Subject: 24 V servo motor for our robot axes

Hello,

We make servo drives and gearheads for small robots and guided vehicles. Our customers want the motor from us too, so we need an enclosed brushless DC servo motor without gearing or brake: 24 V, 200 W at 3,000 rpm, 0.64 N m continuous and 1.91 N m for one second. Our three-phase drive gives up to 50 A for that second.

It must fit existing mounts: 60 mm square flange, 50 h7 pilot 3 mm high, four 5.5 mm holes on a 70 mm circle. The shaft is 14 h6 with its tip 30 mm from the mounting face, a 5 x 5 x 22 key and an M4 end thread. The motor sits in a 62 mm square tunnel, 90 mm deep behind the mounting face. One side is open for wiring, which runs forward past the flange; the cable outlets may stand out 20 mm there. Mass should stay under 1 kg without leads.

Belts pull on the shaft with 245 N at the middle of its projection, with 74 N along it. We want 10,000 hours at that load and full speed. The motor must reach IP54 and hold its rating in 40 °C air, bolted to a 250 mm square aluminium plate.

The drive reads absolute position over RS-485 at 2.5 Mbit/s. It supplies 5 V, and 3.6 V backup so that turns are counted with the power off. Power and encoder must unplug separately. Our service people must be able to change the encoder without disturbing the rotor or its bearings.

We expect 20,000 a year for at least five years, built on our own lines. Tooling is acceptable if it pays back in that time, and we would like a longer version later without starting again. Assembly should split into stations with ordinary presses and screwdrivers. The factory cost should be no more than 45 euros.

Regards,
Product management, motion components

**Design reasoning**

## What 200 W asks of a 60 mm square

At 3,000 rpm, 0.64 N m is 0.64 × 314 = 201 W. A 24 V supply leaves 24/√3 = 13.9 V peak for each phase, so the winding needs few turns of thick wire. The belt load acts 15 mm in front of the mounting face and sets the bearings. The tunnel allows 90 mm of length, which the active iron shares with two bearings and the encoder.

## Coils against the wall, magnets in the middle

An outer rotor has a larger gap radius. In an enclosed 60 mm body, though, a 2 mm wall and 1 mm of running clearance leave a 54 mm bell, and the coil heat has to leave through the centre. I put the rotor inside, so that the stator touches the housing.

The stator is 56 mm across, which leaves a 2 mm wall at the flats. Its bore is 32 mm and its stack 24 mm long. Rated torque then needs a gap shear of 0.64/(2π × 0.016² × 0.024) = 17 kPa, and peak torque 49 kPa. Ten NdFeB arcs, 3 mm thick, face twelve teeth with one coil each. A distributed winding would have end turns that cross each other and take length.

The magnets are bonded to a laminated core under a 0.2 mm stainless sleeve, which keeps any chip out of the 0.5 mm running gap. A brass ring at each end of the core serves for balancing.

The field alternates at 3,000/60 × 5 = 250 Hz. Sheet of 0.35 mm would lose less, but needs 69 sheets a stack where 0.5 mm needs 48. The cost aim decides for 0.5 mm M400-50A.

## Winding before the iron is closed

In a one-piece stator a winding needle must pass between the coils. Here they end up only 0.5 mm apart. So the stator is a star of teeth and a separate yoke ring. Finished coils on PPS-GF40 bobbins slide onto the teeth from outside, and the yoke closes the iron. Thin bridges, 0.45 mm, join the teeth at the bore; they leak some flux, which I accept.

Each coil has 19 turns of 0.8 mm wire in layers of 8, 7 and 4. A 20th would fit, but would cost speed at peak torque; a 21st would leave under 0.1 mm between neighbours. A coil holds about 1.36 m of wire, 0.069 Ω at 145 °C. A phase is two parallel paths of two coils, so it has the same resistance, and the copper loses 3 × 14.2² × 0.069 = 42 W at rated current.

Two pins in each bobbin go straight into a ring-shaped FR4 board, which joins all twelve coils. That replaces hand-laid links between the coils with one soldering station.

## A steel stator in an aluminium tube

The yoke is 0.09 mm larger than the housing's bore. An 80 K rise opens the aluminium by 56 × 11.5e-6 × 80 = 0.05 mm more than the steel, and the bore's tolerance can take another 0.03 mm. Friction alone is therefore no safe path for torque. A tab on the yoke stands in a groove of the housing and takes 1.91/0.028 = 68 N at peak. The same groove places the connection board and the rear plate's dowel.

## One bearing fixed, one sliding

The bearing centres are 47 mm apart and the belt pulls 22.5 mm in front of the first. The front bearing carries 245 × 69.5/47 = 362 N, the rear one 117 N. A thin 15 x 24 x 5 bearing, with about 2 kN of dynamic capacity, would last (2,000/362)³ million turns, or about 940 hours. A 6002 has 5.6 kN. With 74 N of thrust and 33 N of preload its equivalent load is 0.56 × 362 + 1.9 × 107 = 406 N, which gives about 14,600 hours.

It sits in the front flange, so belt load goes straight into the customer's mount. A shoulder and a bore ring hold its outer ring; a collar and a circlip hold its inner ring. The rear 6000 slides against a wave washer as the motor warms. At 26 mm it passes through the stator's bore on the finished rotor; a second 6002, at 32 mm, would not.

The C45 shaft is most stressed where its core seat meets the collar: 117 N × 36.7 mm on 13 mm diameter gives 20 MPa. Tripled for the sharp corner, that is 60 MPa; C45 stands about 250 MPa in rotating bending.

## Reading the angle behind the rear plate

An encoder magnet in a brass hub turns 3 mm from the encoder board, which leaves room for the sensor chip. There is no disc to keep clean, and the parts are cheap. The board's PBT-GF30 carrier centres in a bore cut together with the rear bearing seat, so sensor and shaft share an axis. The drive's backup supply keeps the turn count, so no counting gears are needed.

## Getting two leads past each other

A four-way 50 A plug is 41 mm wide, more than the body's 38.4 mm flat. The power plug therefore hangs on a short lead, and the encoder plug on another. Two low elbows turn the leads forward. The encoder outlet lies behind the power outlet, so a straight run would hit the larger elbow. I lean the power lead 18 degrees and the encoder lead 55 degrees to the same side, and they pass.

## Castings at the ends, an extrusion between

At 20,000 a year, flange, bearing plate and rear cover are die-cast in A380 and machined only at fits, faces, holes and the bore ring's groove. The housing is extruded 6063-T6. Cast with 1.5 degrees of draft over 43.3 mm, it would lose 1.1 mm of its 2 mm wall. The extrusion brings the groove with it, and for a longer motor it is only cut longer.

Sheets and brass rings are stamped. Bobbins, carrier, elbows and gland nut are injection moulded with draft, and the gland threads are chased afterwards. Gaskets, gland seal and bush are press-moulded. Shaft and magnet hub are turned, the rotor sleeve is sawn from tube and the polyimide board insulator is die-cut. Bearings, magnets, shaft seal, clips, terminals, plugs and screws are bought.

The mounting holes take the flange's corners, so the case screws stand 26.5 mm out and 16.5 mm along each side.

## Order of assembly and service

The stator is wound, closed and varnished, then drops into the warmed housing. Board, power lead and elbow follow. The rotor is built with its rear bearing, pressed into the front flange and guided in from the front. Rear plate, encoder and cover close the back.

The rear plate has four screws of its own. To change the encoder, service cuts the cable tie and the tamper label, takes off the small elbow, unplugs the lead, removes the cover and undoes two screws. Rotor and bearings stay put; the zero angle must be stored again.

## Check against the brief

The longer stack that a bright plate may ask for isn't in the model that follows; the answer on the plate and the sample motor's peak torque hold up its release, as do the other open points below.

- **Torque and speed:** to be tested. I estimate 14.2 A rated and 44 A peak, both effective values, under the 50 A limit if that is one too. Is it? If it is an amplitude, the drive must give 44 × √2 = 62 A. With coils of 20 turns, full peak torque would probably fade above 2,900 rpm, short of the rated 3,000. Coils of 19 turns lift that to 2,900 × 20/19 = 3,050 rpm, for 2 W more copper heat; those 50 rpm to spare rest on an estimate, so a sample motor must hold peak torque at 3,000 rpm before the turns are fixed.
- **40 °C air on the plate:** to be tested. I estimate 145 °C in the winding on a black-anodised plate. A bright plate or smaller bracket needs a lower continuous current. You name no finish: can your plate be black-anodised? If not, a longer stack has to be worked out, which adds mass. PET film and common FR4 are rated for about 130 °C, so the board insulator is polyimide, which costs more, and the connection board's temperature must be measured. Unless it stays under 130 °C, the board needs a laminate rated above 145 °C.
- **Mount and shaft:** flange, pilot, holes, key and end thread have the brief's sizes; one point on the shaft is open. The shaft is thicker than 14 mm, for the seal, up to 4.2 mm from the mounting face, so a 14 mm hub must stop there. Do yours? If not, the seal and its track must shrink to 14 mm.
- **Space:** met. 79 mm long of 90, 60.2 mm wide over labels of 62, outlets 16.1 mm of 20.
- **Mass:** estimated at 0.85 kg without leads, to be weighed.
- **Shaft load and life:** met by calculation for the bearings' fatigue, with 14,600 hours at the front one against 10,000. Their grease life at running heat has yet to be worked out. The shaft seal's wear over 10,000 hours is to be tested.
- **IP54:** to be tested. It relies on sealant wiped on both housing spigots.
- **Position link, turn count and backup:** cores and plugs are provided for. The board's sensor chip, transceiver and turn counter aren't in the model yet; they must be chosen, then tested with the drive.
- **Separate plugs and encoder service:** met. Each lead has its own plug, and the rear plate stays on.
- **Assembly by stations:** met in part. Most stations need only presses and screwdrivers, but two shrink fits need ovens, and the coils need soldering and varnish. Can your lines take these, or should the stator come from a supplier, wound, housed and with its connection board soldered on, at a price still to be asked?
- **Longer version:** met, for up to 90 − 79 = 11 mm more in the same tunnel. Castings, sheet tools and encoder carry over, but the bobbins need a new mould, and housing, magnets, sleeve and shaft need new lengths.
- **45 euros and tooling payback:** not costed. Castings, the extrusion, 0.5 mm sheet, ready-wound bobbins and the magnetic encoder serve it. Quotes for pieces and tools, with station times, must settle both before tools are ordered.

design.py (build123d, millimetres) builds the pieces and their assembly, and ends with product, the parts list, where each made piece names the folder of its shop programs. Its other words: bodies: what moves as one, the first standing still; joins: how the copies of a body hold; joints: a tree, each at 0 in the pose drawn; flexible: thin and springy; cables: drawn only; order: each copy with the way it comes from, and how far; show: about six seconds of the product at work; stands: false if it is held, hung or bolted down; mounted: what a wall, door or bench holds; in_place: wound, tied or threaded where it sits; carries: the load of its use; yearly: how many are made in a year; spec: the ratings, loads, sizes and flows of such a product; drives: what moves each axis; tolerances: datums, sizes and fits that matter, by piece. Part 1 of 2:

FILE: design.py
"""Low-voltage brushless servo motor: 60 mm frame, 24 V, 200 W, 3,000 rpm, with a serial absolute encoder."""

from math import cos, radians, sin, tan

from build123d import *


# Section of the body
FRAME = 60
FLAT_W = 38.4
RECESS = 23.3
EDGE_R = 1
SCREW_OUT, SCREW_ALONG = 26.5, 16.5
M3_CLEAR = 3.4
STOCK = 0.5  # machining stock on the die castings
DRAFT_OUT, DRAFT_IN = 1.5, 3
LEAD_IN = 0.4
SPIGOT_PLAY = 0.03

# Lengths from the rear face to the mounting face
COVER_H = 19.4
GASKET_T, GASKET_GAP = 1, 0.8
PLATE_T = 3.5
HOUSING_L = 43.3
FLANGE_H = 12
PLATE_Z = COVER_H + GASKET_GAP
HOUSING_Z = PLATE_Z + PLATE_T
FACE_Z = HOUSING_Z + HOUSING_L + FLANGE_H

# Front flange, from its mounting face: standard 60 mm servo interface
FLANGE_T, FLANGE_R, FLANGE_BLEND = 8.5, 5.5, 0.8
FLANGE_PARTING = 1 - FLANGE_T
PILOT_D, PILOT_H, PILOT_BORE = 50, 3, 43.6
MOUNT_PCD, MOUNT_D = 70, 5.5
HUB_D, HUB_H = 28, 2.2
RIBS, RIB_W, RIB_H, DISH_DEPTH = 6, 3.8, 1.6, 1
POCKET_W, POCKET_DEPTH = 7.2, 4.3
SEAL = (15, 24, 4)
SEAL_DEPTH, SEAL_SHOULDER_D = 1.4, 22.8
FRONT_BEARING, FRONT_RINGS, FRONT_SEAT_FIT = (15, 32, 9), (20.4, 21), 0.02  # 6002, bonded in an N6 seat, as aluminium outgrows the ring when warm
BEARING_DEPTH, RELIEF_D, RELIEF_H = 3, 28, 0.5
BORE_RING_T, BORE_GROOVE_D, BORE_GROOVE_W, BORE_LAND = 1.2, 33.7, 1.3, 2.6  # DIN 472 for a 32 bore
BORE_GROOVE_END = BEARING_DEPTH + FRONT_BEARING[2] + BORE_GROOVE_W
FRONT_BOSS_D, FRONT_BOSS_END = 38.4, BORE_GROOVE_END + BORE_LAND
FRONT_SPIGOT_H, FRONT_ROOM_D, WEB_T = 3, 53, 2.5

# Stator: 12 slots, 10 poles; 0.64 N m at 14.2 A and 1.91 N m at 44 A
STATOR_D, STATOR_BORE, SHRINK_FIT = 56, 32, 0.09
YOKE_FLAT, YOKE_FLAT_W = 25.45, 11  # the flat behind each bobbin
REGISTER_D = 53  # rear bore of the housing; the stator stops on its shoulder
# One groove along the housing's bore clocks the yoke, the connection board and the bearing plate's dowel
GROOVE_ANGLE, GROOVE_W, GROOVE_END, TAB_W, TAB_END = 22, 2.8, 29.4, 2.4, 28.7
DOWEL, DOWEL_R, DOWEL_FIT = (2.5, 6), 27.9, 0.02
SHEET_T, SHEETS, STACK_Z = 0.5, 48, 35.7
STACK_L = SHEETS * SHEET_T
STACK_MID = STACK_Z + STACK_L / 2
STACK_PLAY = 0.25  # at each end of bobbins and magnets, for the scatter of the stack's height
TEETH, TOOTH_W, TOOTH_TIP, SHOE = 12, 3.8, 26.1, 16.55
BRIDGE, BRIDGE_W, PUNCH_R = 0.45, 1.4, 0.25
TOOTH_FIT, TOOTH_PLAY = 0.015, 0.08  # the yoke is shrunk onto the teeth's tips and clears their flanks
BOBBIN_WALL, BOBBIN_PLAY, BOBBIN_DRAFT, CHEEK_T = 0.88, 0.1, 0.5, 0.9
CHEEKS = [(16.6, 8, STACK_L + 5.6), (24.4, 10.6, STACK_L + 11.9)]  # radius, width and length of the bobbin's two cheeks
TUBE_W = TOOTH_W + 2 * (BOBBIN_PLAY + BOBBIN_WALL)
PIN_BLOCK_X, PIN_BLOCK_Z = (15.1, 17.5), (-17.05, -14.2)  # on the rear of the inner cheek
PIN, PIN_DEPTH, PIN_X, PIN_Y = (1, 6), 2.4, 16.3, 1.5  # two terminal pins are moulded into each bobbin
WIRE_D, WIRE_PITCH, LAYER_PITCH, WIRE_R, FIRST_TURN, LEAD_ANGLE = 0.8, 0.86, 0.76, 1.3, 17.94, 25
LAYERS = [range(0, 8), [6.5 - k for k in range(7)], range(3, 7)]  # places of the 19 turns along the tooth; each layer lies in the grooves of the last
BOARD_T, PIN_HOLE = 1.6, 1.3
INSULATOR = (35.6, 50.6, 0.25)  # between the coils and the connection board
RING_BOARD_D, RING_BOARD_BORE, CORE_NOTCH_AT, CORE_NOTCH_R = 52.5, 29.6, (-28.4, 0), 7
INSULATOR_Z = STACK_MID - CHEEKS[1][2] / 2 - INSULATOR[2]
RING_BOARD_Z = INSULATOR_Z - BOARD_T
# Screw terminals on the board's rear face: each one's angle, and the hand to which its lug points
TERMINALS, TERMINAL_R, LUG_TURN = {"U": (75, 1), "V": (255, -1), "W": (135, 1)}, 20.2, 100
TERMINAL_D, TERMINAL_H, TERMINAL_PILOT, TERMINAL_HOLE = 6, 3, (4.2, 1.5), 4.3
LUG_T, LUG_L, LUG_BARREL_D = 0.8, 8.5, 3.3
PHASE_LUG_Z = RING_BOARD_Z - TERMINAL_H - LUG_T

# Rotor
POLES, MAGNET_T, MAGNET_ANGLE, BOND_LINE = 10, 3, 31, 0.02
MAGNET_L = STACK_L - 2 * STACK_PLAY
CORE_D, CORE_SEAT, CORE_FIT = 24.4, 13, 0.04
CORE_RIB, CORE_HOLES, CORE_HOLE_D, CORE_HOLE_R = 0.8, 5, 2, 9
SLEEVE_D, SLEEVE_T, SLEEVE_L = 31, 0.2, STACK_L + 3
BALANCE_T = 1.52

# Shaft: 14 h6 with a DIN 6885 keyway
SHAFT_D, SHAFT_OUT, SHAFT_CHAMFER = 14, 30, 0.6
TRACK_OUT = 4.2
KEY_W, KEY_L, KEY_FLOOR, KEY_SET_BACK, KEY_EDGE, KEY_ANGLE = 5, 22, 4, 0.5, 0.4, -35
KEYWAY_W = KEY_W - 0.03  # P9
END_THREAD, END_THREAD_L, END_DRILL_L, END_CENTRE_D = 4, 15, 18, 6
CIRCLIP_T, CIRCLIP_GROOVE_D, CIRCLIP_GROOVE_W = 1, 14.3, 1.1  # DIN 471 for a 15 shaft
COLLAR_D, NECK_D, NECK_L = 18.5, 12.4, 4.5
STUB_D, STUB_L, STUB_FLAT, STUB_PLAY, REAR_CENTRE_D = 8, 4.7, 3.5, 0.02, 2.5

# Rear bearing plate, from its gasket face
REAR_BEARING, REAR_RINGS, REAR_SEAT_PLAY = (10, 26, 8), (15.1, 15.7), 0.01  # 6000, free to slide in its seat
LAND_H, LAND_D, PLATE_WEB, PLATE_HOLE_D, WASHER_FLOOR = 2.7, 49.7, 3.5, 19, -1
WASHER, WASHER_GAP, WASHER_FREE_H = (20, 25.6, 0.25), 1.3, 2.6  # 33 N on the bearing, and 22 to 39 over the tolerances
WASHER_DRAWN_IN = 0.2  # it is drawn near its fitted height
REAR_BOSS_D, REAR_BOSS_H, REAR_SPIGOT_H, REAR_ROOM_D = 29.8, 7, 3, 48.6
SPIGOT_NOTCH_W, SPIGOT_NOTCH_H = 14, 2  # way for the power cores
EARTH_R, EARTH_ANGLE, EARTH_BOSS_D, EARTH_BOSS_H = 18.5, 230, 6.4, 1.8
EARTH_WAY_AT, EARTH_WAY_D, ENCODER_BOSS_H = (-19.6, 0), 6.6, 2.2  # the earth core and its lug pass through the plate
LAND_Z = PLATE_Z - LAND_H
REAR_BEARING_Z = PLATE_Z + WASHER_FLOOR + WASHER_GAP
STUB_Z = LAND_Z + 0.8
SHAFT_Z = STUB_Z - STUB_L

# Rear cover
COVER_DRAFT, COVER_DRAFT_IN = 1, 2.2
COVER_BORE, COVER_FLOOR = 50, 2
LIP_D, GASKET_BORE = 52.4, 52.6  # the lip seats on the bearing plate and sets the gasket's squeeze
HEAD_ROOM_R, HEAD_ROOM_H = 3.1, 3.1
COVER_POCKET_R, COVER_POCKET_H = 3.5, 4.5
SEAT_FROM, SEAT_TO = -6, 17  # flat seat of the encoder elbow

# Encoder
ENCODER_D, ENCODER_Z, ENCODER_SCREW_R, ENCODER_SCREW_ANGLE, M25_CLEAR = 47, 6.2, 17.5, 105, 2.8
CARRIER_WALL, CARRIER_BOSS_D, CARRIER_BORE, CARRIER_LIFT = 1.6, 6.4, 16.4, 2.8  # its sleeve and ribs stand so far above the board
CARRIER_PILOT_H, CARRIER_PLAY = 1.4, 0.08  # in the bore that is cut with the bearing seat
CARRIER_H = LAND_Z - ENCODER_Z - BOARD_T
PEG_D, PEG_H, PEG_R, PEG_ANGLES = 2, 1.4, 20, (350, 140)
PEG_HOLES, PLATE_PEG_HOLE = (2.05, 2.2), 2.3  # the first peg places the board and the second clocks it
MAGNET_HUB_D, MAGNET_HUB_H, SET_SCREW_DOWN, SET_SCREW_L = 15, 7.5, 2.5, 4
SENSOR_MAGNET = (6, 2.5)
SOCKET, SOCKET_X = (4.1, 10.75, 4.25), -18.4  # JST GH, six ways, in line with the window in the cover

# Outlets, on the -x side. Both lean toward +y, so that the encoder lead passes the power elbow.
OUTLET_GAP, MOULD_DRAFT, SHUT_OFF_DRAFT = 0.8, 1, 3.5
GROMMET_WALL, POWER_GROMMET_L, SIGNAL_GROMMET_L = 0.9, 3.4, 5.4
EAR_R, EAR_HOLE, SCALLOP_R = 2.7, 2.3, 2.4
POWER_AT, POWER_LEAN, POWER_WINDOW, POWER_CABLE_D = (0, 30.2), 18, 10.2, 7.6
POWER_EARS, POWER_EAR_H = [(10, -2.2), (-10, 2.2)], 7
POWER_W, POWER_CORNER_R, POWER_BASE_H, POWER_WALL = 16, 5, 3.6, 2.1
CHAMBER_REAR = POWER_WINDOW / 2  # the chamber's rear side follows the window, so that the rim presses its gasket all round on the housing
POWER_TOP, POWER_SHOULDER_H, POWER_H, POWER_CROWN = 5.7, 12, 16.1, 9.4
NECK_H, NECK_OD, NECK_BORE, SADDLE_END, KEEL_END, KEEL_W, NECK_END = 8.6, 13.2, 8, 9, 14.8, 7, 15.7
SADDLE_LEAN, NECK_BLEND_L = 4, 3
GLAND_THREAD, GLAND_PITCH, GLAND_THREAD_L = 11, 0.75, 5  # chased after moulding, for want of an unscrewing core
GLAND_PLAY, GLAND_RELIEF_D, GLAND_RELIEF_L = 0.04, 10, 1.2
NUT_D, NUT_H, NUT_AF, NUT_RIB_H, NUT_RIBS = 13.9, 10.2, 12, 6, 24
GLAND_SEAL_D, GLAND_SEAL_H, GLAND_CONE_H, GLAND_SQUEEZE = 10, 2.8, 1, 0.6
SEAL_BITE = 0.2  # of the gland seal and the bush into their cable's jacket
SIGNAL_AT, SIGNAL_LEAN, SIGNAL_WINDOW, SIGNAL_CABLE_D = (3.5, 9.9), 55, 10.2, 5.5
SIGNAL_EARS, SIGNAL_BASE_H = [(8.2, 0), (-8.2, 0)], 3
SIGNAL_R, SIGNAL_H, SIGNAL_L, SIGNAL_BASE_W, SIGNAL_WALL = 6, 9.3, 10, 13, 1.4
SIGNAL_CABLE_H, SIGNAL_RIB, SIGNAL_CHEEKS = 4.4, (4.1, 5.1), (1.8, 2.6)
BUSH_Y, BUSH_L, BUSH_SQUEEZE = 5.55, 2.2, 0.08  # it fills 83 % of its pocket
FERRULE_AF, FERRULE_D, FERRULE_L, FERRULE_BITE = 6.2, 6.9, 3, 0.3  # crimped on the jacket behind the rib
FERRULE_Y = SIGNAL_RIB[0] - 0.15 - FERRULE_L

# Labels and leads
LABEL_T = 0.1
WARNING_AT, WARNING_SIDE = (0.3, 44.1), 12.6
TAMPER_AT, TAMPER_SIZE = (-0.6, 19.3), (11.4, 19.6)
RATING_Z, RATING_SIZE = (58, 45.6), (30, 10, 2)  # type and phase colours, on the +y side
TIE_W, TIE_T, TIE_SPAN, TIE_BITE = 2, 0.9, 6.7, 0.25
MARKER_D, MARKER_L = 9.2, 24

FRONT_SCREWS = [Vector(-SCREW_ALONG, -SCREW_OUT).rotate(Axis.Z, 90 * k) for k in range(4)]
COVER_SCREWS = [Vector(SCREW_ALONG, -SCREW_OUT).rotate(Axis.Z, 90 * k) for k in range(4)]
ENCODER_SCREWS = [Vector(ENCODER_SCREW_R, 0).rotate(Axis.Z, ENCODER_SCREW_ANGLE + 180 * k) for k in range(2)]
PEGS = [Vector(PEG_R, 0).rotate(Axis.Z, angle) for angle in PEG_ANGLES]
EARTH_AT = Vector(EARTH_R, 0).rotate(Axis.Z, EARTH_ANGLE)
DOWEL_AT = Vector(DOWEL_R, 0).rotate(Axis.Z, GROOVE_ANGLE)
TERMINAL_AT = {phase: Vector(TERMINAL_R, 0).rotate(Axis.Z, angle) for phase, (angle, _) in TERMINALS.items()}
PIN_PAIRS = [[Vector(PIN_X, hand * PIN_Y).rotate(Axis.Z, 360 * k / TEETH) for hand in (-1, 1)] for k in range(TEETH)]  # start and finish of each coil
SOCKET_AT = Vector(SOCKET_X, SIGNAL_AT[0])
CASE_TAP_L, CASE_DRILL_L = 7.5, 10
EAR_TAP_L, EAR_DRILL_L = 3.8, 4.4  # blind and flat-bottomed, so that no hole passes the outlets' gaskets
ON_BASE = (Align.CENTER, Align.CENTER, Align.MIN)


def slope(angle, height):
    return height * tan(radians(angle))


def outlet(at, lean):
    """An outlet's frame: z away from the side face, y along the lead."""
    return Plane((-FRAME / 2, *at), x_dir=(0, -cos(radians(lean)), sin(radians(lean))), z_dir=(-1, 0, 0))


POWER_OUTLET = outlet(POWER_AT, POWER_LEAN)
SIGNAL_OUTLET = outlet(SIGNAL_AT, SIGNAL_LEAN)
PHASE_LUGS = {phase: Location(TERMINAL_AT[phase] + (0, 0, PHASE_LUG_Z), (0, 0, angle + hand * LUG_TURN)) for phase, (angle, hand) in TERMINALS.items()}
EARTH_LUG = Location(EARTH_AT + (0, 0, LAND_Z), (0, 0, EARTH_ANGLE - LUG_TURN)) * Rotation(180, 0, 0)


def outline(corners, plane=Plane.XY):
    """A face through corners (x, y), or (x, y, radius) where the corner is rounded."""
    if sum(a[0] * b[1] - a[1] * b[0] for a, b in zip(corners, [*corners[1:], corners[0]])) < 0:
        corners = corners[::-1]
    radii = [corner[2] if len(corner) == 3 else 0 for corner in corners]
    with BuildSketch(plane) as sketch:
        with BuildLine():
            FilletPolyline(*[corner[:2] for corner in corners], radius=radii, close=True)
        make_face()
    return sketch.sketch


def half_section(corners):
    """Half a section (radius, height), to be revolved about z."""
    return outline(corners, Plane.XZ)


def around(corners, count):
    """The corners of one sector, repeated round the axis."""
    turns = [radians(360 * k / count) for k in range(count)]
    return [(x * cos(a) - y * sin(a), x * sin(a) + y * cos(a), *rest) for a in turns for x, y, *rest in corners]


def body_corners():
    """The section that flange skirt, housing, bearing plate, gasket and cover share."""
    side, flat = FRAME / 2, FLAT_W / 2
    return around([(side, -flat, EDGE_R), (side, flat, EDGE_R), (RECESS, flat, EDGE_R), (flat, RECESS, EDGE_R)], 4)


def corner_notch(hand, radius, plane):
    """Room for a screw head at one end of the -y flat."""
    x, y = SCREW_ALONG - radius, -SCREW_OUT + radius
    return outline([(hand * x, y, radius), (hand * (x + 12), y), (hand * (x + 12), y - 12), (hand * x, y - 12)], plane)


def tab_corners(width, end, radius):
    """The housing's groove, or a tab that enters it, from inside the bore outward."""
    corners = [(REGISTER_D / 2 - 1, -width / 2, 0), (end, -width / 2, radius), (end, width / 2, radius), (REGISTER_D / 2 - 1, width / 2, 0)]
    return [(*tuple(Vector(x, y).rotate(Axis.Z, GROOVE_ANGLE))[:2], r) for x, y, r in corners]


def tapped(size, pitch, thread_l, drill_l, point=20):
    """A blind tapped hole from z = 0 downward; point is the slope of its floor."""
    core = (size - pitch) / 2
    with BuildPart() as hole:
        revolve(half_section([(0, 0), (size / 2, 0), (size / 2, -thread_l), (core, -thread_l), (core, -drill_l), (0, -drill_l - slope(point, core))]))
    return hole.part


def flange_dish():
    """The hollow between hub and pilot, with six ribs blended into its walls and floor."""
    hub, rim = HUB_D / 2, PILOT_BORE / 2
    foot = RIB_W / 2 + slope(6, RIB_H + DISH_DEPTH + 1)
    rib = outline([(-foot, -DISH_DEPTH - 1), (foot, -DISH_DEPTH - 1), (RIB_W / 2, RIB_H, 0.8), (-RIB_W / 2, RIB_H, 0.8)], Plane.YZ.offset(hub - 1))
    with BuildPart() as dish:
        revolve(half_section([(0, HUB_H), (hub, HUB_H, 0.4), (hub + 0.25, -DISH_DEPTH, 0.8), (rim - 0.3, -DISH_DEPTH, 0.8),
                              (rim, PILOT_H, 0.8), (rim + 1.5, PILOT_H), (rim + 1.5, PILOT_H + 1), (0, PILOT_H + 1)]))
        for k in range(RIBS):
            extrude(rib.rotate(Axis.Z, 90 + 360 * k / RIBS), rim - hub + 1.5, mode=Mode.SUBTRACT)
            fillet(dish.edges(Select.NEW), 0.55)
    return dish.part


def flange_casting():
    pilot, room, boss = PILOT_D / 2 + STOCK, FRONT_ROOM_D / 2, FRONT_BOSS_D / 2
    spigot, spigot_end, roof = STATOR_D / 2 + STOCK, -FLANGE_H - FRONT_SPIGOT_H, -DISH_DEPTH - WEB_T
    seat, seal, waist = FRONT_BEARING[1] / 2 - 0.3, SEAL[1] / 2 - 0.3, SEAL_SHOULDER_D / 2 - STOCK
    shoulder, relief = -BEARING_DEPTH - STOCK, RELIEF_D / 2 - STOCK
    with BuildPart() as casting:
        with BuildSketch(Plane.XY.offset(FLANGE_PARTING)) as square:
            RectangleRounded(FRAME, FRAME, FLANGE_R)
        extrude(amount=STOCK - FLANGE_PARTING, taper=DRAFT_OUT)
        extrude(square.sketch, FLANGE_T + FLANGE_PARTING, dir=(0, 0, -1), taper=DRAFT_OUT)
        fillet(casting.edges().group_by(Axis.Z)[0], FLANGE_BLEND)
        extrude(outline(body_corners(), Plane.XY.offset(FLANGE_PARTING).rotated((180, 0, 0))), FLANGE_H + FLANGE_PARTING + STOCK, taper=DRAFT_OUT)
        # Pilot, spigot and bearing boss
        revolve(half_section([(0, PILOT_H), (pilot - 0.15, PILOT_H), (pilot, 0), (spigot, -FLANGE_H), (spigot - 0.1, spigot_end),
                              (boss, spigot_end), (boss - 0.15, -FRONT_BOSS_END, 0.5), (0, -FRONT_BOSS_END)]))
        add(flange_dish(), mode=Mode.SUBTRACT)
        # Room for the coil ends
        lean = slope(DRAFT_IN, roof - spigot_end)
        revolve(half_section([(boss, spigot_end), (room, spigot_end), (room - lean, roof, 1.2), (boss + lean, roof, 1.2)]), mode=Mode.SUBTRACT)
        # Cored bearing and seal bores
        revolve(half_section([(0, -FRONT_BOSS_END), (seat, -FRONT_BOSS_END), (seat - 0.55, shoulder, 0.8), (relief, shoulder), (relief - 0.1, shoulder + RELIEF_H),
                              (waist + 0.1, shoulder + RELIEF_H), (waist, -SEAL_DEPTH + STOCK), (seal - 0.3, -SEAL_DEPTH + STOCK), (seal, HUB_H), (0, HUB_H)]), mode=Mode.SUBTRACT)
        # Edge pockets for the screw heads
        half = POCKET_W / 2
        mouth = outline([(-SCREW_ALONG - half, -FRAME / 2 - 4), (-SCREW_ALONG + half, -FRAME / 2 - 4), (-SCREW_ALONG + half, -SCREW_OUT + half - 0.2, half - 0.3),
                         (-SCREW_ALONG - half, -SCREW_OUT + half - 0.2, half - 0.3)], Plane.XY.offset(-POCKET_DEPTH))
        pocket = extrude(mouth, POCKET_DEPTH + STOCK, taper=-DRAFT_IN, mode=Mode.PRIVATE)
        pocket = pocket.solid().fillet(0.6, pocket.edges().group_by(Axis.Z)[0])
        with PolarLocations(0, 4):
            add(pocket, mode=Mode.SUBTRACT)
        fillet([edge for edge in casting.edges(Select.NEW) if edge.center().Z < STOCK - 0.1], 0.5)
        # Cored mounting holes, drilled to size afterwards
        with Locations((0, 0, -FLANGE_T)), PolarLocations(MOUNT_PCD / 2, 4, 45):
            Cone(MOUNT_D / 2 - 0.8, MOUNT_D / 2 - 0.3, FLANGE_T + STOCK, align=ON_BASE, mode=Mode.SUBTRACT)
    return casting.part


def flange_cuts():
    """The flange's turned contours (radius, height), each in the direction of its cut."""
    pilot, spigot, end = PILOT_D / 2, (STATOR_D - SPIGOT_PLAY) / 2, -FLANGE_H - FRONT_SPIGOT_H
    seat, seal, waist, relief = (FRONT_BEARING[1] - FRONT_SEAT_FIT) / 2, SEAL[1] / 2, SEAL_SHOULDER_D / 2, RELIEF_D / 2
    return {"pilot": [(pilot - LEAD_IN, PILOT_H), (pilot, PILOT_H - LEAD_IN), (pilot, 0), (FRAME * 0.7, 0)],
            "spigot": [(spigot - LEAD_IN, end), (spigot, end + LEAD_IN), (spigot, -FLANGE_H), (FRAME * 0.7, -FLANGE_H)],
            "bearing seat": [(seat + LEAD_IN, -FRONT_BOSS_END), (seat, -FRONT_BOSS_END + LEAD_IN), (seat, -BEARING_DEPTH), (relief, -BEARING_DEPTH),
                             (relief, -BEARING_DEPTH + RELIEF_H), (waist, -BEARING_DEPTH + RELIEF_H), (waist, -SEAL_DEPTH + STOCK)],
            "seal seat": [(seal + LEAD_IN, HUB_H), (seal, HUB_H - LEAD_IN), (seal, -SEAL_DEPTH), (waist - STOCK, -SEAL_DEPTH)]}


def turned_away(contour, outside):
    """The ring of metal that a turned contour takes off."""
    start, end = contour[0], contour[-1]
    return half_section([*contour, (end[0], start[1])] if outside else [*contour, (0, end[1]), (0, start[1])])


def make_front_flange():
    with BuildPart() as flange:
        add(flange_casting())
        for name, contour in flange_cuts().items():
            revolve(turned_away(contour, name in ("pilot", "spigot")), mode=Mode.SUBTRACT)
        with Locations((0, 0, -BORE_GROOVE_END)):
            Cylinder(BORE_GROOVE_D / 2, BORE_GROOVE_W, align=ON_BASE, mode=Mode.SUBTRACT)
        with PolarLocations(MOUNT_PCD / 2, 4, 45):
            Hole(MOUNT_D / 2)
        with Locations(*FRONT_SCREWS):
            Hole(M3_CLEAR / 2)
    return flange.part


def housing_bore():
    """The housing's bored contour (radius, height), from the front."""
    seat, register, shoulder = STATOR_D / 2, REGISTER_D / 2, STACK_Z - HOUSING_Z
    return [(seat + LEAD_IN, HOUSING_L), (seat, HOUSING_L - LEAD_IN), (seat, shoulder), (register, shoulder), (register, LEAD_IN), (register + LEAD_IN, 0)]


def make_stator_housing():
    side = outlet((POWER_AT[0], POWER_AT[1] - HOUSING_Z), POWER_LEAN)
    ear_hole = tapped(2, 0.4, EAR_TAP_L, EAR_DRILL_L, 0)
    with BuildPart() as housing:
        extrude(outline(body_corners()), HOUSING_L)
        extrude(outline(tab_corners(GROOVE_W, GROOVE_END, 0.5)), HOUSING_L, mode=Mode.SUBTRACT)
        revolve(turned_away(housing_bore(), False), mode=Mode.SUBTRACT)
        hole = tapped(3, 0.5, CASE_TAP_L, CASE_DRILL_L)
        with Locations((0, 0, HOUSING_L)), Locations(*FRONT_SCREWS):
            add(hole, mode=Mode.SUBTRACT)
        with Locations(*FRONT_SCREWS, *COVER_SCREWS):
            add(hole, rotation=(180, 0, 0), mode=Mode.SUBTRACT)
        # Window for the phase leads and two M2 for the elbow
        with BuildSketch(side):
            Circle(POWER_WINDOW / 2)
        extrude(amount=-8, mode=Mode.SUBTRACT)
        with Locations(side), Locations(*POWER_EARS):
            add(ear_hole, mode=Mode.SUBTRACT)
    return housing.part


def plate_room():
    """Room for the phase leads, with bosses for the encoder screws and the earth screw."""
    room, boss, top, web = REAR_ROOM_D / 2, REAR_BOSS_D / 2, PLATE_T + REAR_SPIGOT_H, PLATE_WEB - LAND_H
    bosses = [(place, CARRIER_BOSS_D, ENCODER_BOSS_H) for place in ENCODER_SCREWS] + [(EARTH_AT, EARTH_BOSS_D, EARTH_BOSS_H)]
    with BuildPart() as hollow:
        revolve(half_section([(boss, top), (boss + 0.35, web, 1), (room - 0.35, web, 1), (room, top)]))
        for place, size, height in bosses:
            with BuildSketch(Plane.XY.offset(web - 1)):
                SlotCenterPoint(place.normalized() * boss, place, size + 0.4)
            extrude(amount=height - web + 1, taper=DRAFT_IN, mode=Mode.SUBTRACT)
            fillet(hollow.edges(Select.NEW), 0.55)
    return hollow.part


def plate_casting():
    land, spigot, boss = LAND_D / 2 + STOCK, REGISTER_D / 2 + STOCK, REAR_BOSS_D / 2
    seat, hole, top = REAR_BEARING[1] / 2 - 0.3, PLATE_HOLE_D / 2, PLATE_T + REAR_SPIGOT_H
    with BuildPart() as casting:
        extrude(outline(body_corners()), PLATE_T + STOCK, taper=DRAFT_OUT)
        revolve(half_section([(0, -LAND_H - STOCK), (land - 0.15, -LAND_H - STOCK), (land, 0), (spigot, PLATE_T), (spigot - 0.1, top), (boss, top),
                              (boss - 0.1, REAR_BOSS_H, 0.5), (0, REAR_BOSS_H)]))
        add(plate_room(), mode=Mode.SUBTRACT)
        # Notch in the spigot, behind the housing's window
        half, floor = SPIGOT_NOTCH_W / 2, top - SPIGOT_NOTCH_H
        notch = outline([(-half, floor, 0.8), (half, floor, 0.8), (half + 0.5, top + 1), (-half - 0.5, top + 1)], Plane.YZ.offset(-ENCODER_SCREW_R))
        extrude(notch, -FRAME / 2, mode=Mode.SUBTRACT)
        # Cored bearing bore
        revolve(half_section([(0, REAR_BOSS_H), (seat, REAR_BOSS_H), (seat - 0.45, WASHER_FLOOR + STOCK, 0.8), (hole - 0.3, WASHER_FLOOR + STOCK),
                              (hole - 0.6, -LAND_H - STOCK), (0, -LAND_H - STOCK)]), mode=Mode.SUBTRACT)
    return casting.part


def plate_cuts():
    """The bearing plate's turned contours (radius, height), each in the direction of its cut."""
    land, spigot, top = LAND_D / 2, (REGISTER_D - SPIGOT_PLAY) / 2, PLATE_T + REAR_SPIGOT_H
    seat, hole = (REAR_BEARING[1] + REAR_SEAT_PLAY) / 2, PLATE_HOLE_D / 2
    return {"land": [(0, -LAND_H - STOCK), (0, -LAND_H), (land - LEAD_IN, -LAND_H), (land, -LAND_H + LEAD_IN), (land, 0), (FRAME * 0.7, 0)],
            "spigot": [(spigot - LEAD_IN, top), (spigot, top - LEAD_IN), (spigot, PLATE_T), (FRAME * 0.7, PLATE_T)],
            "bearing seat": [(seat + LEAD_IN, REAR_BOSS_H), (seat, REAR_BOSS_H - LEAD_IN), (seat, WASHER_FLOOR), (hole, WASHER_FLOOR), (hole, -LAND_H - STOCK)]}


def make_bearing_plate():
    with BuildPart() as plate:
        add(plate_casting())
        for name, contour in plate_cuts().items():
            revolve(turned_away(contour, name != "bearing seat"), mode=Mode.SUBTRACT)
        for places, size in ((FRONT_SCREWS + COVER_SCREWS, M3_CLEAR), (ENCODER_SCREWS, 2.5), ([EARTH_AT], 3), ([EARTH_WAY_AT], EARTH_WAY_D),
                             (PEGS[:1], PLATE_PEG_HOLE), ([DOWEL_AT], DOWEL[0] - DOWEL_FIT)):
            with Locations(*places):
                Hole(size / 2)
    return plate.part


def cover_casting():
    top, bore = Plane.XY.offset(COVER_H).rotated((180, 0, 0)), COVER_BORE / 2
    with BuildPart() as casting:
        extrude(outline(body_corners(), top), COVER_H, taper=COVER_DRAFT)
        fillet(casting.edges().group_by(Axis.Z)[0], 0.5)
        # Seat of the encoder elbow, with stock
        with BuildSketch(top):
            with Locations((-FRAME / 2 - STOCK - 0.2, -(SEAT_FROM + SEAT_TO) / 2)):
                Rectangle(3, SEAT_TO - SEAT_FROM, align=(Align.MIN, Align.CENTER))
        extrude(amount=COVER_H, taper=COVER_DRAFT)
        with Locations((0, 0, COVER_H)):
            Cone(LIP_D / 2, LIP_D / 2 - slope(DRAFT_IN, GASKET_GAP), GASKET_GAP, align=ON_BASE)
        revolve(half_section([(0, PLATE_Z), (bore + LEAD_IN, PLATE_Z), (bore, PLATE_Z - LEAD_IN),
                              (bore - slope(COVER_DRAFT_IN, COVER_H - COVER_FLOOR), COVER_FLOOR, 0.8), (0, COVER_FLOOR)]), mode=Mode.SUBTRACT)
        # Notches over the plate screws, and pockets for the cover's own screws
        notch = extrude(corner_notch(-1, HEAD_ROOM_R, Plane.XY.offset(COVER_H - HEAD_ROOM_H)), HEAD_ROOM_H, dir=(0, 0, 1), taper=-DRAFT_IN, mode=Mode.PRIVATE)
        pocket = extrude(corner_notch(1, COVER_POCKET_R + 0.2, Plane.XY), COVER_POCKET_H, dir=(0, 0, 1), taper=DRAFT_IN, mode=Mode.PRIVATE)
        with PolarLocations(0, 4):
            add([notch, pocket], mode=Mode.SUBTRACT)
        # Cores that thin the corners
        with Locations((0, 0, COVER_H - HEAD_ROOM_H - 9)), Locations(*FRONT_SCREWS):
            Cone(1.25, 1.7, 9, align=ON_BASE, mode=Mode.SUBTRACT)
    return casting.part


def make_rear_cover():
    ear_hole = tapped(2, 0.4, EAR_TAP_L, EAR_DRILL_L, 0)
    with BuildPart() as cover:
        add(cover_casting())
        with BuildSketch(SIGNAL_OUTLET):
            Circle(FRAME / 2)
        extrude(amount=2, mode=Mode.SUBTRACT)
        # Window for the encoder cores and two M2 for the elbow
        with BuildSketch(SIGNAL_OUTLET):
            Circle(SIGNAL_WINDOW / 2)
        extrude(amount=-9, mode=Mode.SUBTRACT)
        with Locations(SIGNAL_OUTLET), Locations(*SIGNAL_EARS):
            add(ear_hole, mode=Mode.SUBTRACT)
        with Locations(*COVER_SCREWS):
            Hole(M3_CLEAR / 2)
    return cover.part


def make_cover_gasket():
    with BuildPart() as gasket:
        with BuildSketch():
            add(outline(body_corners()))
            Circle(GASKET_BORE / 2, mode=Mode.SUBTRACT)
            with PolarLocations(0, 4):
                add(corner_notch(-1, HEAD_ROOM_R, Plane.XY), mode=Mode.SUBTRACT)
            with Locations(*COVER_SCREWS):
                Circle(M3_CLEAR / 2, mode=Mode.SUBTRACT)
        extrude(amount=GASKET_T)
    return gasket.part


def star_corners():
    """Twelve teeth, joined at the bore by thin bridges."""
    half, slot = TOOTH_W / 2, 180 / TEETH
    notch = [Vector(radius, way * BRIDGE_W / 2).rotate(Axis.Z, slot) for radius, way in ((STATOR_BORE / 2 + BRIDGE, -0.6), (STATOR_BORE / 2 + BRIDGE, 0.6))]
    lip = SHOE * tan(radians(slot)) - BRIDGE_W / 2
    return around([(SHOE, -lip, PUNCH_R), (SHOE, -half, 0.1), (TOOTH_TIP, -half, PUNCH_R), (TOOTH_TIP, half, PUNCH_R), (SHOE, half, 0.1), (SHOE, lip, PUNCH_R),
                   *[(p.X, p.Y, PUNCH_R) for p in notch]], TEETH)


def make_tooth_lamination():
    with BuildPart() as lamination:
        extrude(outline(star_corners()), SHEET_T)
        Hole(STATOR_BORE / 2)
    return lamination.part


def yoke_corners():
    """The inside of the yoke: a flat behind each bobbin, notched for the tooth."""
    half, tip, end = TOOTH_W / 2 + TOOTH_PLAY, TOOTH_TIP - TOOTH_FIT, YOKE_FLAT_W / 2
    return around([(YOKE_FLAT, -end, 2), (YOKE_FLAT, -half, PUNCH_R), (tip, -half, PUNCH_R), (tip, half, PUNCH_R), (YOKE_FLAT, half, PUNCH_R), (YOKE_FLAT, end, 2)], TEETH)


def make_yoke_lamination():
    with BuildPart() as lamination:
        Cylinder((STATOR_D + SHRINK_FIT) / 2, SHEET_T, align=ON_BASE)
        extrude(outline(tab_corners(TAB_W, TAB_END, PUNCH_R)), SHEET_T)
        extrude(outline(yoke_corners()), SHEET_T, mode=Mode.SUBTRACT)
    return lamination.part


def bobbin_bore():
    """The tooth's way through the bobbin, wider at the end that goes on first."""
    start, end = CHEEKS[0][0], CHEEKS[1][0] + CHEEK_T
    with BuildPart() as bore:
        with BuildSketch(Plane.YZ.offset(end)):
            Rectangle(TOOTH_W + 2 * BOBBIN_PLAY, STACK_L + 2 * STACK_PLAY)
        with BuildSketch(Plane.YZ.offset(start)):
            lean = slope(BOBBIN_DRAFT, end - start)
            Rectangle(TOOTH_W + 2 * (BOBBIN_PLAY + lean), STACK_L + 2 * (STACK_PLAY + lean))
        loft(ruled=True)
    return bore.part


def bobbin_pins():
    """A bobbin's two terminal pins, where they stand in its mould."""
    pin = make_ring(0, *PIN, 0.25)
    with BuildPart() as pins:
        with Locations(*PIN_PAIRS[0]), Locations((0, 0, PIN_BLOCK_Z[0] + PIN_DEPTH - PIN[1])):
            add(pin)
    return pins.part


def make_bobbin():
    with BuildPart() as bobbin:
        for radius, width, length in CHEEKS:
            with BuildSketch(Plane.XZ):
                with Locations((radius + CHEEK_T / 2, 0)):
                    Rectangle(CHEEK_T, length)
            extrude(amount=width / 2, both=True, taper=BOBBIN_DRAFT)
        # Gap for the start of the wire, and the block that holds the pins
        with Locations((CHEEKS[0][0] + CHEEK_T / 2, -TUBE_W / 2, -STACK_L / 2)):
            Box(2 * CHEEK_T, 2, 4, align=(Align.CENTER, Align.MAX, Align.MAX), mode=Mode.SUBTRACT)
        with BuildSketch(Plane.XZ):
            with Locations((PIN_BLOCK_X[0], PIN_BLOCK_Z[0])):
                Rectangle(PIN_BLOCK_X[1] - PIN_BLOCK_X[0], PIN_BLOCK_Z[1] - PIN_BLOCK_Z[0], align=Align.MIN)
        extrude(amount=TUBE_W / 2, both=True, taper=BOBBIN_DRAFT)
        with BuildSketch(Plane.YZ.offset(CHEEKS[0][0] + CHEEK_T / 2)):
            RectangleRounded(TUBE_W, STACK_L + 2 * (STACK_PLAY + BOBBIN_WALL), BOBBIN_WALL)
        extrude(amount=CHEEKS[1][0] - CHEEKS[0][0])
        add([bobbin_bore(), bobbin_pins()], mode=Mode.SUBTRACT)
    return bobbin.part


def coil_path():
    """Corners of the wire, from the start pin to the finish pin. It steps from turn to turn across the rear end."""
    turns = [(FIRST_TURN + place * WIRE_PITCH, layer) for layer, places in enumerate(LAYERS) for place in places]
    build = BOBBIN_WALL + WIRE_D / 2 + 0.02
    flank, end = TOOTH_W / 2 + BOBBIN_PLAY + build, STACK_L / 2 + STACK_PLAY + build
    lead_x, lead_y, lead_z = PIN_X + (PIN[0] + WIRE_D) / 2 - 0.02, PIN_Y - 0.6, PIN_BLOCK_Z[0] - WIRE_D / 2 - 0.05
    path = [(lead_x, -lead_y, lead_z), (lead_x, -flank, lead_z), (lead_x, -flank, PIN_BLOCK_Z[1])]
    rear = PIN_BLOCK_Z[1] + (FIRST_TURN - lead_x) / tan(radians(LEAD_ANGLE))
    for k, (x, layer) in enumerate(turns):
        side, front = flank + layer * LAYER_PITCH, end + layer * LAYER_PITCH
        path += [(x, -side, rear), (x, -side, front), (x, side, front)]
        rear = -(end + (turns[k + 1][1] + (layer > 0)) * WIRE_PITCH) if k + 1 < len(turns) else lead_z
        path.append((x, side, rear))
    return [*path, (lead_x, flank, lead_z), (lead_x, lead_y, lead_z)]


def make_coil():
    path = coil_path()
    with BuildPart() as coil:
        with BuildLine():
            FilletPolyline(*path, radius=WIRE_R)
        with BuildSketch(Plane(path[0], z_dir=(0, -1, 0))):
            Circle(WIRE_D / 2)
        sweep()
    return coil.part


def make_connection_board():
    with BuildPart() as board:
        with BuildSketch() as plan:
            Circle(RING_BOARD_D / 2)
            add(outline(tab_corners(TAB_W, TAB_END, 0.5)))
            fillet([corner for corner in plan.vertices() if 0 < corner.Y and Vector(corner).length < REGISTER_D / 2], 0.8)
            Circle(RING_BOARD_BORE / 2, mode=Mode.SUBTRACT)
            with Locations(CORE_NOTCH_AT):
                Circle(CORE_NOTCH_R, mode=Mode.SUBTRACT)
            with Locations(*[pin for pair in PIN_PAIRS for pin in pair]):
                Circle(PIN_HOLE / 2, mode=Mode.SUBTRACT)
            with Locations(*TERMINAL_AT.values()):
                Circle(TERMINAL_HOLE / 2, mode=Mode.SUBTRACT)
        extrude(amount=BOARD_T)
    return board.part


def make_board_insulator():
    return make_ring(*INSULATOR)


def make_phase_terminal():
    with BuildPart() as terminal:
        Cylinder(TERMINAL_D / 2, TERMINAL_H, align=(Align.CENTER, Align.CENTER, Align.MAX))
        Cylinder(TERMINAL_PILOT[0] / 2, TERMINAL_PILOT[1], align=ON_BASE)
        Hole(1.5)
    return terminal.part


def shaft_steps():
    """Diameter and upper end of each step of the shaft, from its rear end."""
    steps = [(STUB_D - STUB_PLAY, STUB_Z), (REAR_BEARING[0], REAR_BEARING_Z + REAR_BEARING[2]), (NECK_D, REAR_BEARING_Z + REAR_BEARING[2] + NECK_L),
             (CORE_SEAT + CORE_FIT, STACK_Z + STACK_L + BALANCE_T), (COLLAR_D, FACE_Z - BEARING_DEPTH - FRONT_BEARING[2]),
             (FRONT_BEARING[0], FACE_Z + TRACK_OUT), (SHAFT_D, FACE_Z + SHAFT_OUT)]
    return [(d, z - SHAFT_Z) for d, z in steps]


def shaft_contour():
    """The steps as corners (radius, height), with a lead-in on every outer edge."""
    steps = shaft_steps()
    corners = [(steps[0][0] / 2 - LEAD_IN, 0), (steps[0][0] / 2, LEAD_IN)]
    for (d, z), (after, _) in zip(steps, steps[1:]):
        r, r2, c = d / 2, after / 2, 0.3
        if abs(r2 - r) <= 0.5:
            corners += [(r, z), (r2, z + r2 - r)] if r2 > r else [(r, z - r + r2), (r2, z)]
        else:
            corners += [(r, z), (r2 - c, z), (r2, z + c)] if r2 > r else [(r, z - c), (r - c, z), (r2, z)]
    return [*corners, (SHAFT_D / 2, steps[-1][1] - SHAFT_CHAMFER), (SHAFT_D / 2 - SHAFT_CHAMFER, steps[-1][1])]


SHAFT_L = FACE_Z + SHAFT_OUT - SHAFT_Z
CIRCLIP_Z = FACE_Z - BEARING_DEPTH
KEY_Z = FACE_Z + SHAFT_OUT - KEY_SET_BACK - KEY_L


def make_shaft():
    with BuildPart() as shaft:
        revolve(half_section([(0, 0), *shaft_contour(), (0, SHAFT_L)]))
        # Circlip groove
        with BuildSketch(Plane.XY.offset(CIRCLIP_Z - SHAFT_Z)):
            Circle(COLLAR_D / 2)
            Circle(CIRCLIP_GROOVE_D / 2, mode=Mode.SUBTRACT)
        extrude(amount=CIRCLIP_GROOVE_W, mode=Mode.SUBTRACT)
        # Keyway, open at the tip
        with BuildSketch(Plane.YZ.offset(KEY_FLOOR)):
            with Locations((0, KEY_Z - SHAFT_Z + KEY_L)):
                SlotOverall(2 * KEY_L, KEYWAY_W, rotation=90)
        keyway = extrude(amount=KEY_W, mode=Mode.PRIVATE)
        add(keyway.solid().fillet(KEY_EDGE - 0.02, keyway.edges().group_by(Axis.X)[0]), mode=Mode.SUBTRACT)
        with Locations((0, 0, SHAFT_L)):
            add(tapped(END_THREAD, 0.7, END_THREAD_L, END_DRILL_L), mode=Mode.SUBTRACT)
            Cone(0, END_CENTRE_D / 2, END_CENTRE_D / 2 / tan(radians(30)), align=(Align.CENTER, Align.CENTER, Align.MAX), mode=Mode.SUBTRACT)
        Cone(REAR_CENTRE_D / 2, 0, REAR_CENTRE_D / 2 / tan(radians(30)), align=ON_BASE, mode=Mode.SUBTRACT)  # centre for grinding
        # Flat for the magnet hub's set screw
        with Locations((STUB_FLAT, 0, 0)):
            Box(2, STUB_D, STUB_L - 0.5, align=(Align.MIN, Align.CENTER, Align.MIN), mode=Mode.SUBTRACT)
    return shaft.part


def make_key():
    with BuildPart() as key:
        extrude(outline([(-KEY_W / 2, 0, 2.49), (KEY_W / 2, 0, 2.49), (KEY_W / 2, KEY_L), (-KEY_W / 2, KEY_L)], Plane.YZ), KEY_W)
        chamfer(key.edges().group_by(Axis.X)[0] + key.edges().group_by(Axis.X)[-1], KEY_EDGE)
    return key.part


def core_corners():
    """The rotor core's outside: an arc under each magnet, and a rib between two."""
    radius, half = CORE_D / 2, CORE_RIB / 2
    root, pitch = (radius ** 2 - half ** 2) ** 0.5, 180 / POLES
    rib = [Vector(x, y).rotate(Axis.Z, pitch) for x, y in ((root, -half), (root + CORE_RIB, -half), (root + CORE_RIB, half), (root, half))]
    return around([(radius ** 2 / rib[0].X, 0, radius - 0.1), *[(p.X, p.Y, round_off) for p, round_off in zip(rib, (0, PUNCH_R, PUNCH_R, 0))]], POLES)


def make_rotor_lamination():
    with BuildPart() as lamination:
        extrude(outline(core_corners()), SHEET_T)
        Hole(CORE_SEAT / 2)
        with PolarLocations(CORE_HOLE_R, CORE_HOLES):
            Hole(CORE_HOLE_D / 2)
    return lamination.part


def make_rotor_magnet():
    inner, outer = CORE_D / 2 + BOND_LINE, CORE_D / 2 + MAGNET_T - BOND_LINE
    with BuildPart() as magnet:
        section = half_section([(inner, 0), (outer, 0), (outer, MAGNET_L), (inner, MAGNET_L)])
        revolve(section.rotate(Axis.Z, -MAGNET_ANGLE / 2), revolution_arc=MAGNET_ANGLE)
    return magnet.part


def make_ring(bore, outside, width, edge=0):
    with BuildPart() as ring:
        Cylinder(outside / 2, width, align=ON_BASE)
        if edge:
            chamfer(ring.edges().filter_by(GeomType.CIRCLE), edge)
        if bore:
            Hole(bore / 2)
    return ring.part


def make_bearing_ring(bearing, rings, outer):
    """One ring of a sealed ball bearing; the outer one carries the ball track, which runs in the inner one's groove."""
    bore, outside, width = bearing
    with BuildPart() as ring:
        add(make_ring(rings[1], outside, width, 0.3) if outer else make_ring(bore, rings[0], width))
        with BuildSketch(Plane.XZ):
            with Locations(((bore + outside) / 4, width / 2)):
                Circle(width / 4 + (0 if outer else 0.02))
        revolve(mode=Mode.ADD if outer else Mode.SUBTRACT)
    return ring.part


BALANCE_D = CORE_D + 2 * (MAGNET_T - BOND_LINE)


def make_balance_ring():
    return make_ring(CORE_SEAT, BALANCE_D, BALANCE_T)


def make_rotor_sleeve():
    return make_ring(SLEEVE_D - 2 * SLEEVE_T, SLEEVE_D, SLEEVE_L)


def make_clip(groove, back, eye_radius, eye_angle, thickness):
    """An open retaining ring between the groove's diameter and its back, with two eyes for the pliers."""
    with BuildPart() as clip:
        section = half_section([(groove / 2, 0), (back / 2, 0), (back / 2, thickness), (groove / 2, thickness)])
        revolve(section.rotate(Axis.Z, eye_angle), revolution_arc=360 - 2 * eye_angle)
        with PolarLocations(eye_radius, 2, -eye_angle, 2 * eye_angle, endpoint=True):
            Cylinder(1.6, thickness, align=ON_BASE)
            Hole(0.8)
    return clip.part


def make_wave_washer():  # three waves
    bore, outside, thickness = WASHER
    rise = WASHER_GAP + WASHER_DRAWN_IN - thickness
    with BuildPart() as washer:
        for wave in range(3):
            sections = []
            for k in range(9):
                z = rise * (1 - cos(radians(45 * k))) / 2
                section = half_section([(bore / 2, z), (outside / 2, z), (outside / 2, z + thickness), (bore / 2, z + thickness)])
                sections.append(section.rotate(Axis.Z, 120 * wave + 15 * k))
            loft(sections, ruled=True)
    return washer.part


def make_lip_seal():
    bore, outside, width = SEAL[0] / 2, SEAL[1] / 2, SEAL[2]
    with BuildPart() as seal:
        revolve(half_section([(bore + 0.5, 0), (outside, 0), (outside, width - 0.7), (outside - 0.7, width), (outside - 2.1, width), (outside - 2.1, 1.5),
                              (bore + 1.7, 1.5), (bore + 1.7, width - 0.3), (bore + 0.4, width - 0.3), (bore - 0.15, width - 1.3), (bore + 0.5, 1.5)]))
    return seal.part


def hub_bores():
    """The magnet hub's contours (radius, height): the shaft's bore from above, the magnet's pocket from below."""
    bore, pocket = STUB_D / 2, SENSOR_MAGNET[0] / 2 + BOND_LINE
    return {"bore": [(bore + 0.3, MAGNET_HUB_H), (bore, MAGNET_HUB_H - 0.3), (bore, SENSOR_MAGNET[1] + 0.1)],
            "pocket": [(pocket + 0.3, 0), (pocket, 0.3), (pocket, SENSOR_MAGNET[1] + 0.1)]}


def make_magnet_hub():
    with BuildPart() as hub:
        Cylinder(MAGNET_HUB_D / 2, MAGNET_HUB_H, align=ON_BASE)
        chamfer(hub.edges().filter_by(GeomType.CIRCLE), 0.3)
        for contour in hub_bores().values():
            revolve(turned_away(contour, False), mode=Mode.SUBTRACT)
        with BuildSketch(Plane.YZ):
            with Locations((0, MAGNET_HUB_H - SET_SCREW_DOWN)):
                Circle(1.5)
        extrude(amount=MAGNET_HUB_D, mode=Mode.SUBTRACT)
    return hub.part


def make_encoder_carrier():
    """A sleeve that guards the magnet hub and centres in the bearing plate, with ribs to four posts."""
    bore, pilot, top = CARRIER_BORE / 2, (PLATE_HOLE_D - CARRIER_PLAY) / 2, CARRIER_H + CARRIER_PILOT_H
    outer, lean = bore + CARRIER_WALL + 0.2, slope(MOULD_DRAFT, CARRIER_H)
    with BuildPart() as carrier:
        for places, size in ((ENCODER_SCREWS, CARRIER_BOSS_D), (PEGS, PEG_D + 1.6)):
            with Locations(*places):
                Cone(size / 2 - lean, size / 2, CARRIER_H, align=ON_BASE)
        half = CARRIER_WALL / 2
        rib = outline([(lean - half, CARRIER_LIFT), (half - lean, CARRIER_LIFT), (half, CARRIER_H), (-half, CARRIER_H)], Plane.YZ.offset(bore + half))
        for place in ENCODER_SCREWS + PEGS:
            extrude(rib.rotate(Axis.Z, Vector(1, 0).get_signed_angle(place, Vector(0, 0, 1))), place.length - bore - half)
        revolve(half_section([(bore + lean, CARRIER_LIFT), (outer - lean, CARRIER_LIFT), (outer, CARRIER_H), (pilot, CARRIER_H), (pilot, top - LEAD_IN),
                              (pilot - LEAD_IN, top), (bore, top)]))
        # Two pegs for the board, and one that clocks the carrier on the plate
        peg = make_ring(0, PEG_D, 2 * PEG_H, 0.3)
        with Locations(*PEGS, PEGS[0] + (0, 0, CARRIER_H)), Locations((0, 0, -PEG_H)):
            add(peg)
        with Locations(*ENCODER_SCREWS):
            Cone(M25_CLEAR / 2 + lean, M25_CLEAR / 2, CARRIER_H, align=ON_BASE, mode=Mode.SUBTRACT)
    return carrier.part


ENCODER_HOLES = [*[(place, M25_CLEAR) for place in ENCODER_SCREWS], *zip(PEGS, PEG_HOLES)]


def make_encoder_board():
    with BuildPart() as board:
        Cylinder(ENCODER_D / 2, BOARD_T, align=ON_BASE)
        for place, size in ENCODER_HOLES:
            with Locations(place):
                Hole(size / 2)
    return board.part

def make_board_socket():
    depth, width, height = SOCKET
    with BuildPart() as socket:
        Box(depth, width, height, align=ON_BASE)
        with Locations((-0.5, 0, 0.6)):
            Box(depth - 1, width - 1.9, height - 1.2, align=ON_BASE, mode=Mode.SUBTRACT)
    return socket.part


def make_board_plug():
    depth, width, height = SOCKET
    with BuildPart() as plug:
        with Locations((depth / 2 - 1, 0, 0.6)):
            Box(5.7, width - 2, height - 1.3, align=(Align.MAX, Align.CENTER, Align.MIN))
    return plug.part


def make_ring_lug():
    with BuildPart() as lug:
        Cylinder(2.8, LUG_T, align=ON_BASE)
        Box(6, 3, LUG_T, align=(Align.MIN, Align.CENTER, Align.MIN))
        Hole(1.6)
        with BuildSketch(Plane.YZ.offset(LUG_L)):
            with Locations((0, LUG_BARREL_D / 2)):
                Circle(LUG_BARREL_D / 2)
                Circle(1.05, mode=Mode.SUBTRACT)
        extrude(amount=-4)
    return lug.part


def power_plan(wall, lean, height):
    """The power elbow's box seen from above; with a wall, the chamber inside it. Lean is what the draft takes off."""
    half, top = POWER_W / 2 - wall - lean, POWER_TOP - wall - lean
    rear, corner = (CHAMBER_REAR - lean, CHAMBER_REAR - lean) if wall else (half, POWER_CORNER_R - lean)
    return outline([(-half, -rear, corner), (half, -rear, corner), (half, top, 1), (-half, top, 1)], Plane.XY.offset(height))


def power_box(wall):
    """The box with its bevelled crown; with a wall, the chamber inside it."""
    shoulder, crown = POWER_SHOULDER_H - wall / 2, POWER_CROWN / 2 - wall / 2
    top = outline([(-crown, -crown, 2), (crown, -crown, 2), (crown, crown - wall * 0.6, 0.8), (-crown, crown - wall * 0.6, 0.8)], Plane.XY.offset(POWER_H - wall))
    with BuildPart() as box:
        loft([power_plan(wall, 0, OUTLET_GAP), power_plan(wall, slope(MOULD_DRAFT, shoulder), shoulder), top], ruled=True)
    return box.part


def neck_bore():
    end = NECK_END + GLAND_THREAD_L
    with BuildPart() as bore:
        with Locations(Plane.XZ.offset(-end)), Locations((0, NECK_H)):
            Cone(NECK_BORE / 2 + slope(0.5, end), NECK_BORE / 2, end - 2, align=ON_BASE)
    return bore.part


def ear(at, height):
    """A screw ear on the side of an elbow, with a foot that limits the gasket's squeeze."""
    x, y = at
    with BuildPart() as lug:
        with BuildSketch(Plane.XY.offset(OUTLET_GAP)):
            SlotCenterPoint((0.75 * x, y), (x, y), 2 * EAR_R)
        extrude(amount=height - OUTLET_GAP, taper=MOULD_DRAFT)
        with Locations((x, y, 0)):
            Cylinder(EAR_R - 0.5, OUTLET_GAP, align=ON_BASE)
    return lug.part


def make_power_elbow():
    half, neck = POWER_W / 2, NECK_OD / 2
    with BuildPart() as elbow:
        add(power_box(0))
        # Base, saddle and keel under the neck
        for width, height, end in ((half, POWER_BASE_H, SADDLE_END + 1), (neck, NECK_H, SADDLE_END + 1)):
            foot = width + (slope(MOULD_DRAFT, height - OUTLET_GAP) if width == neck else 0)
            section = [(-foot, OUTLET_GAP), (foot, OUTLET_GAP), (foot - slope(MOULD_DRAFT, height - OUTLET_GAP), height), (slope(MOULD_DRAFT, height - OUTLET_GAP) - foot, height)]
            extrude(outline(section, Plane.XZ.offset(-3)), 3 - end)
        extrude(outline([(SADDLE_END, OUTLET_GAP), (KEEL_END, OUTLET_GAP), (KEEL_END, NECK_H), (SADDLE_END + slope(SADDLE_LEAN, NECK_H - OUTLET_GAP), NECK_H)], Plane.YZ),
                POWER_W, both=True, mode=Mode.SUBTRACT)
        with BuildSketch(Plane.XY.offset(NECK_H / 2).rotated((180, 0, 0))):
            with Locations((0, -KEEL_END)):
                Rectangle(KEEL_W, KEEL_END - POWER_TOP, align=(Align.CENTER, Align.MIN))
        extrude(amount=NECK_H / 2 - OUTLET_GAP, taper=MOULD_DRAFT)
        # Neck and threaded spigot for the gland nut
        relief_end = NECK_END + GLAND_RELIEF_L
        for size, start, end in ((NECK_OD, 3, NECK_END), (GLAND_RELIEF_D, NECK_END, relief_end), (GLAND_THREAD - GLAND_PLAY, relief_end, NECK_END + GLAND_THREAD_L)):
            with BuildSketch(Plane.XZ.offset(-start)):
                with Locations((0, NECK_H)):
                    Circle(size / 2)
            extrude(amount=start - end)
        # Blend from the crown into the neck
        blend = ((POWER_H - NECK_H - 0.1, POWER_CROWN / 2 - 0.1), (neck - 0.1, POWER_CROWN / 2 + NECK_BLEND_L))
        loft([arch(radius, NECK_H + radius, Plane.XZ.offset(-y)) for radius, y in blend], ruled=True)
        for at in POWER_EARS:
            add(ear(at, POWER_EAR_H))
        with Locations(*POWER_EARS):
            Hole(EAR_HOLE / 2)
            with Locations((0, 0, POWER_EAR_H)):
                Cone(SCALLOP_R, SCALLOP_R + 0.2, POWER_H - POWER_EAR_H, align=ON_BASE, mode=Mode.SUBTRACT)
        Cylinder(half + 0.1, OUTLET_GAP, align=ON_BASE, mode=Mode.SUBTRACT)
        add([power_box(POWER_WALL), neck_bore()], mode=Mode.SUBTRACT)
    return elbow.part


def grommet_bore(window, length):
    """The cores' way through an outlet's gasket, flared toward the elbow."""
    bore = window / 2 - GROMMET_WALL
    return [(0, -length), (bore - 0.1, -length), (bore, GASKET_T - 0.5), (bore + 0.5, GASKET_T), (0, GASKET_T)]


def grommet_gasket(plan, window, length):
    """A flat gasket with a collar that lines the window, so that the cores touch no metal."""
    with BuildPart() as gasket:
        extrude(plan, GASKET_T)
        revolve(half_section([(0, -length), (window / 2 - 0.15, -length), (window / 2, 0), (0, 0)]))
        revolve(half_section(grommet_bore(window, length)), mode=Mode.SUBTRACT)
    return gasket.part


def make_power_gasket():
    return grommet_gasket(Circle(POWER_W / 2), POWER_WINDOW, POWER_GROMMET_L)


def gland_bore(thread_d=GLAND_THREAD):
    """Inside of the gland nut (radius, height): lead-in, thread, seal chamber, cone and the cable's way."""
    mouth, thread, chamber, way = GLAND_THREAD / 2 + 0.1, thread_d / 2, GLAND_SEAL_D / 2, NECK_BORE / 2
    cone = GLAND_THREAD_L + GLAND_SEAL_H - GLAND_SQUEEZE
    return [(mouth, 0), (thread, mouth - thread), (thread, GLAND_THREAD_L + GLAND_PITCH), (chamber + 0.1, GLAND_THREAD_L + GLAND_PITCH + 0.4),
            (chamber + 0.05, cone), (way + 0.05, cone + GLAND_CONE_H), (way, NUT_H)]


def make_gland_nut(thread_d=GLAND_THREAD):
    with BuildPart() as nut:
        with BuildSketch():
            Circle(NUT_D / 2)
        extrude(amount=NUT_RIB_H, taper=0.5)
        with PolarLocations(NUT_D / 2 + 0.25, NUT_RIBS, 180 / NUT_RIBS):
            Cone(0.55, 0.65, NUT_RIB_H, align=ON_BASE, mode=Mode.SUBTRACT)
        with BuildSketch(Plane.XY.offset(NUT_RIB_H)):
            RegularPolygon(NUT_AF / 2, 6, major_radius=False, rotation=30)
            Circle(NUT_D / 2 - 0.1, mode=Mode.INTERSECT)
        extrude(amount=NUT_H - NUT_RIB_H, taper=0.5)
        revolve(turned_away(gland_bore(thread_d), False), mode=Mode.SUBTRACT)
    return nut.part


def make_gland_seal():
    bore, outside = POWER_CABLE_D / 2 - SEAL_BITE, GLAND_SEAL_D / 2
    with BuildPart() as seal:
        revolve(half_section([(bore, 0), (outside, 0), (outside, GLAND_SEAL_H), (outside - 0.7, GLAND_SEAL_H + 0.7), (bore, GLAND_SEAL_H + 0.7)]))
    return seal.part


def arch(radius, top, plane, half=False):
    """A round-topped section that stands on the gasket."""
    foot = radius + slope(MOULD_DRAFT, top - radius - OUTLET_GAP)
    with BuildSketch(plane) as section:
        with BuildLine():
            Polyline((-radius, top - radius), (-foot, OUTLET_GAP), (foot, OUTLET_GAP), (radius, top - radius))
            ThreePointArc((radius, top - radius), (0, top), (-radius, top - radius))
        make_face()
        if half:
            split(bisect_by=Plane.YZ)
    return section.sketch


def cross_wall(start, end, draft=MOULD_DRAFT):
    """A wall across the encoder elbow, with draft on both faces."""
    lean = slope(draft, SIGNAL_H)
    with BuildPart() as wall:
        extrude(outline([(start, 0), (end, 0), (end + lean, SIGNAL_H), (start - lean, SIGNAL_H)], Plane.YZ), SIGNAL_BASE_W, both=True)
    return wall.part
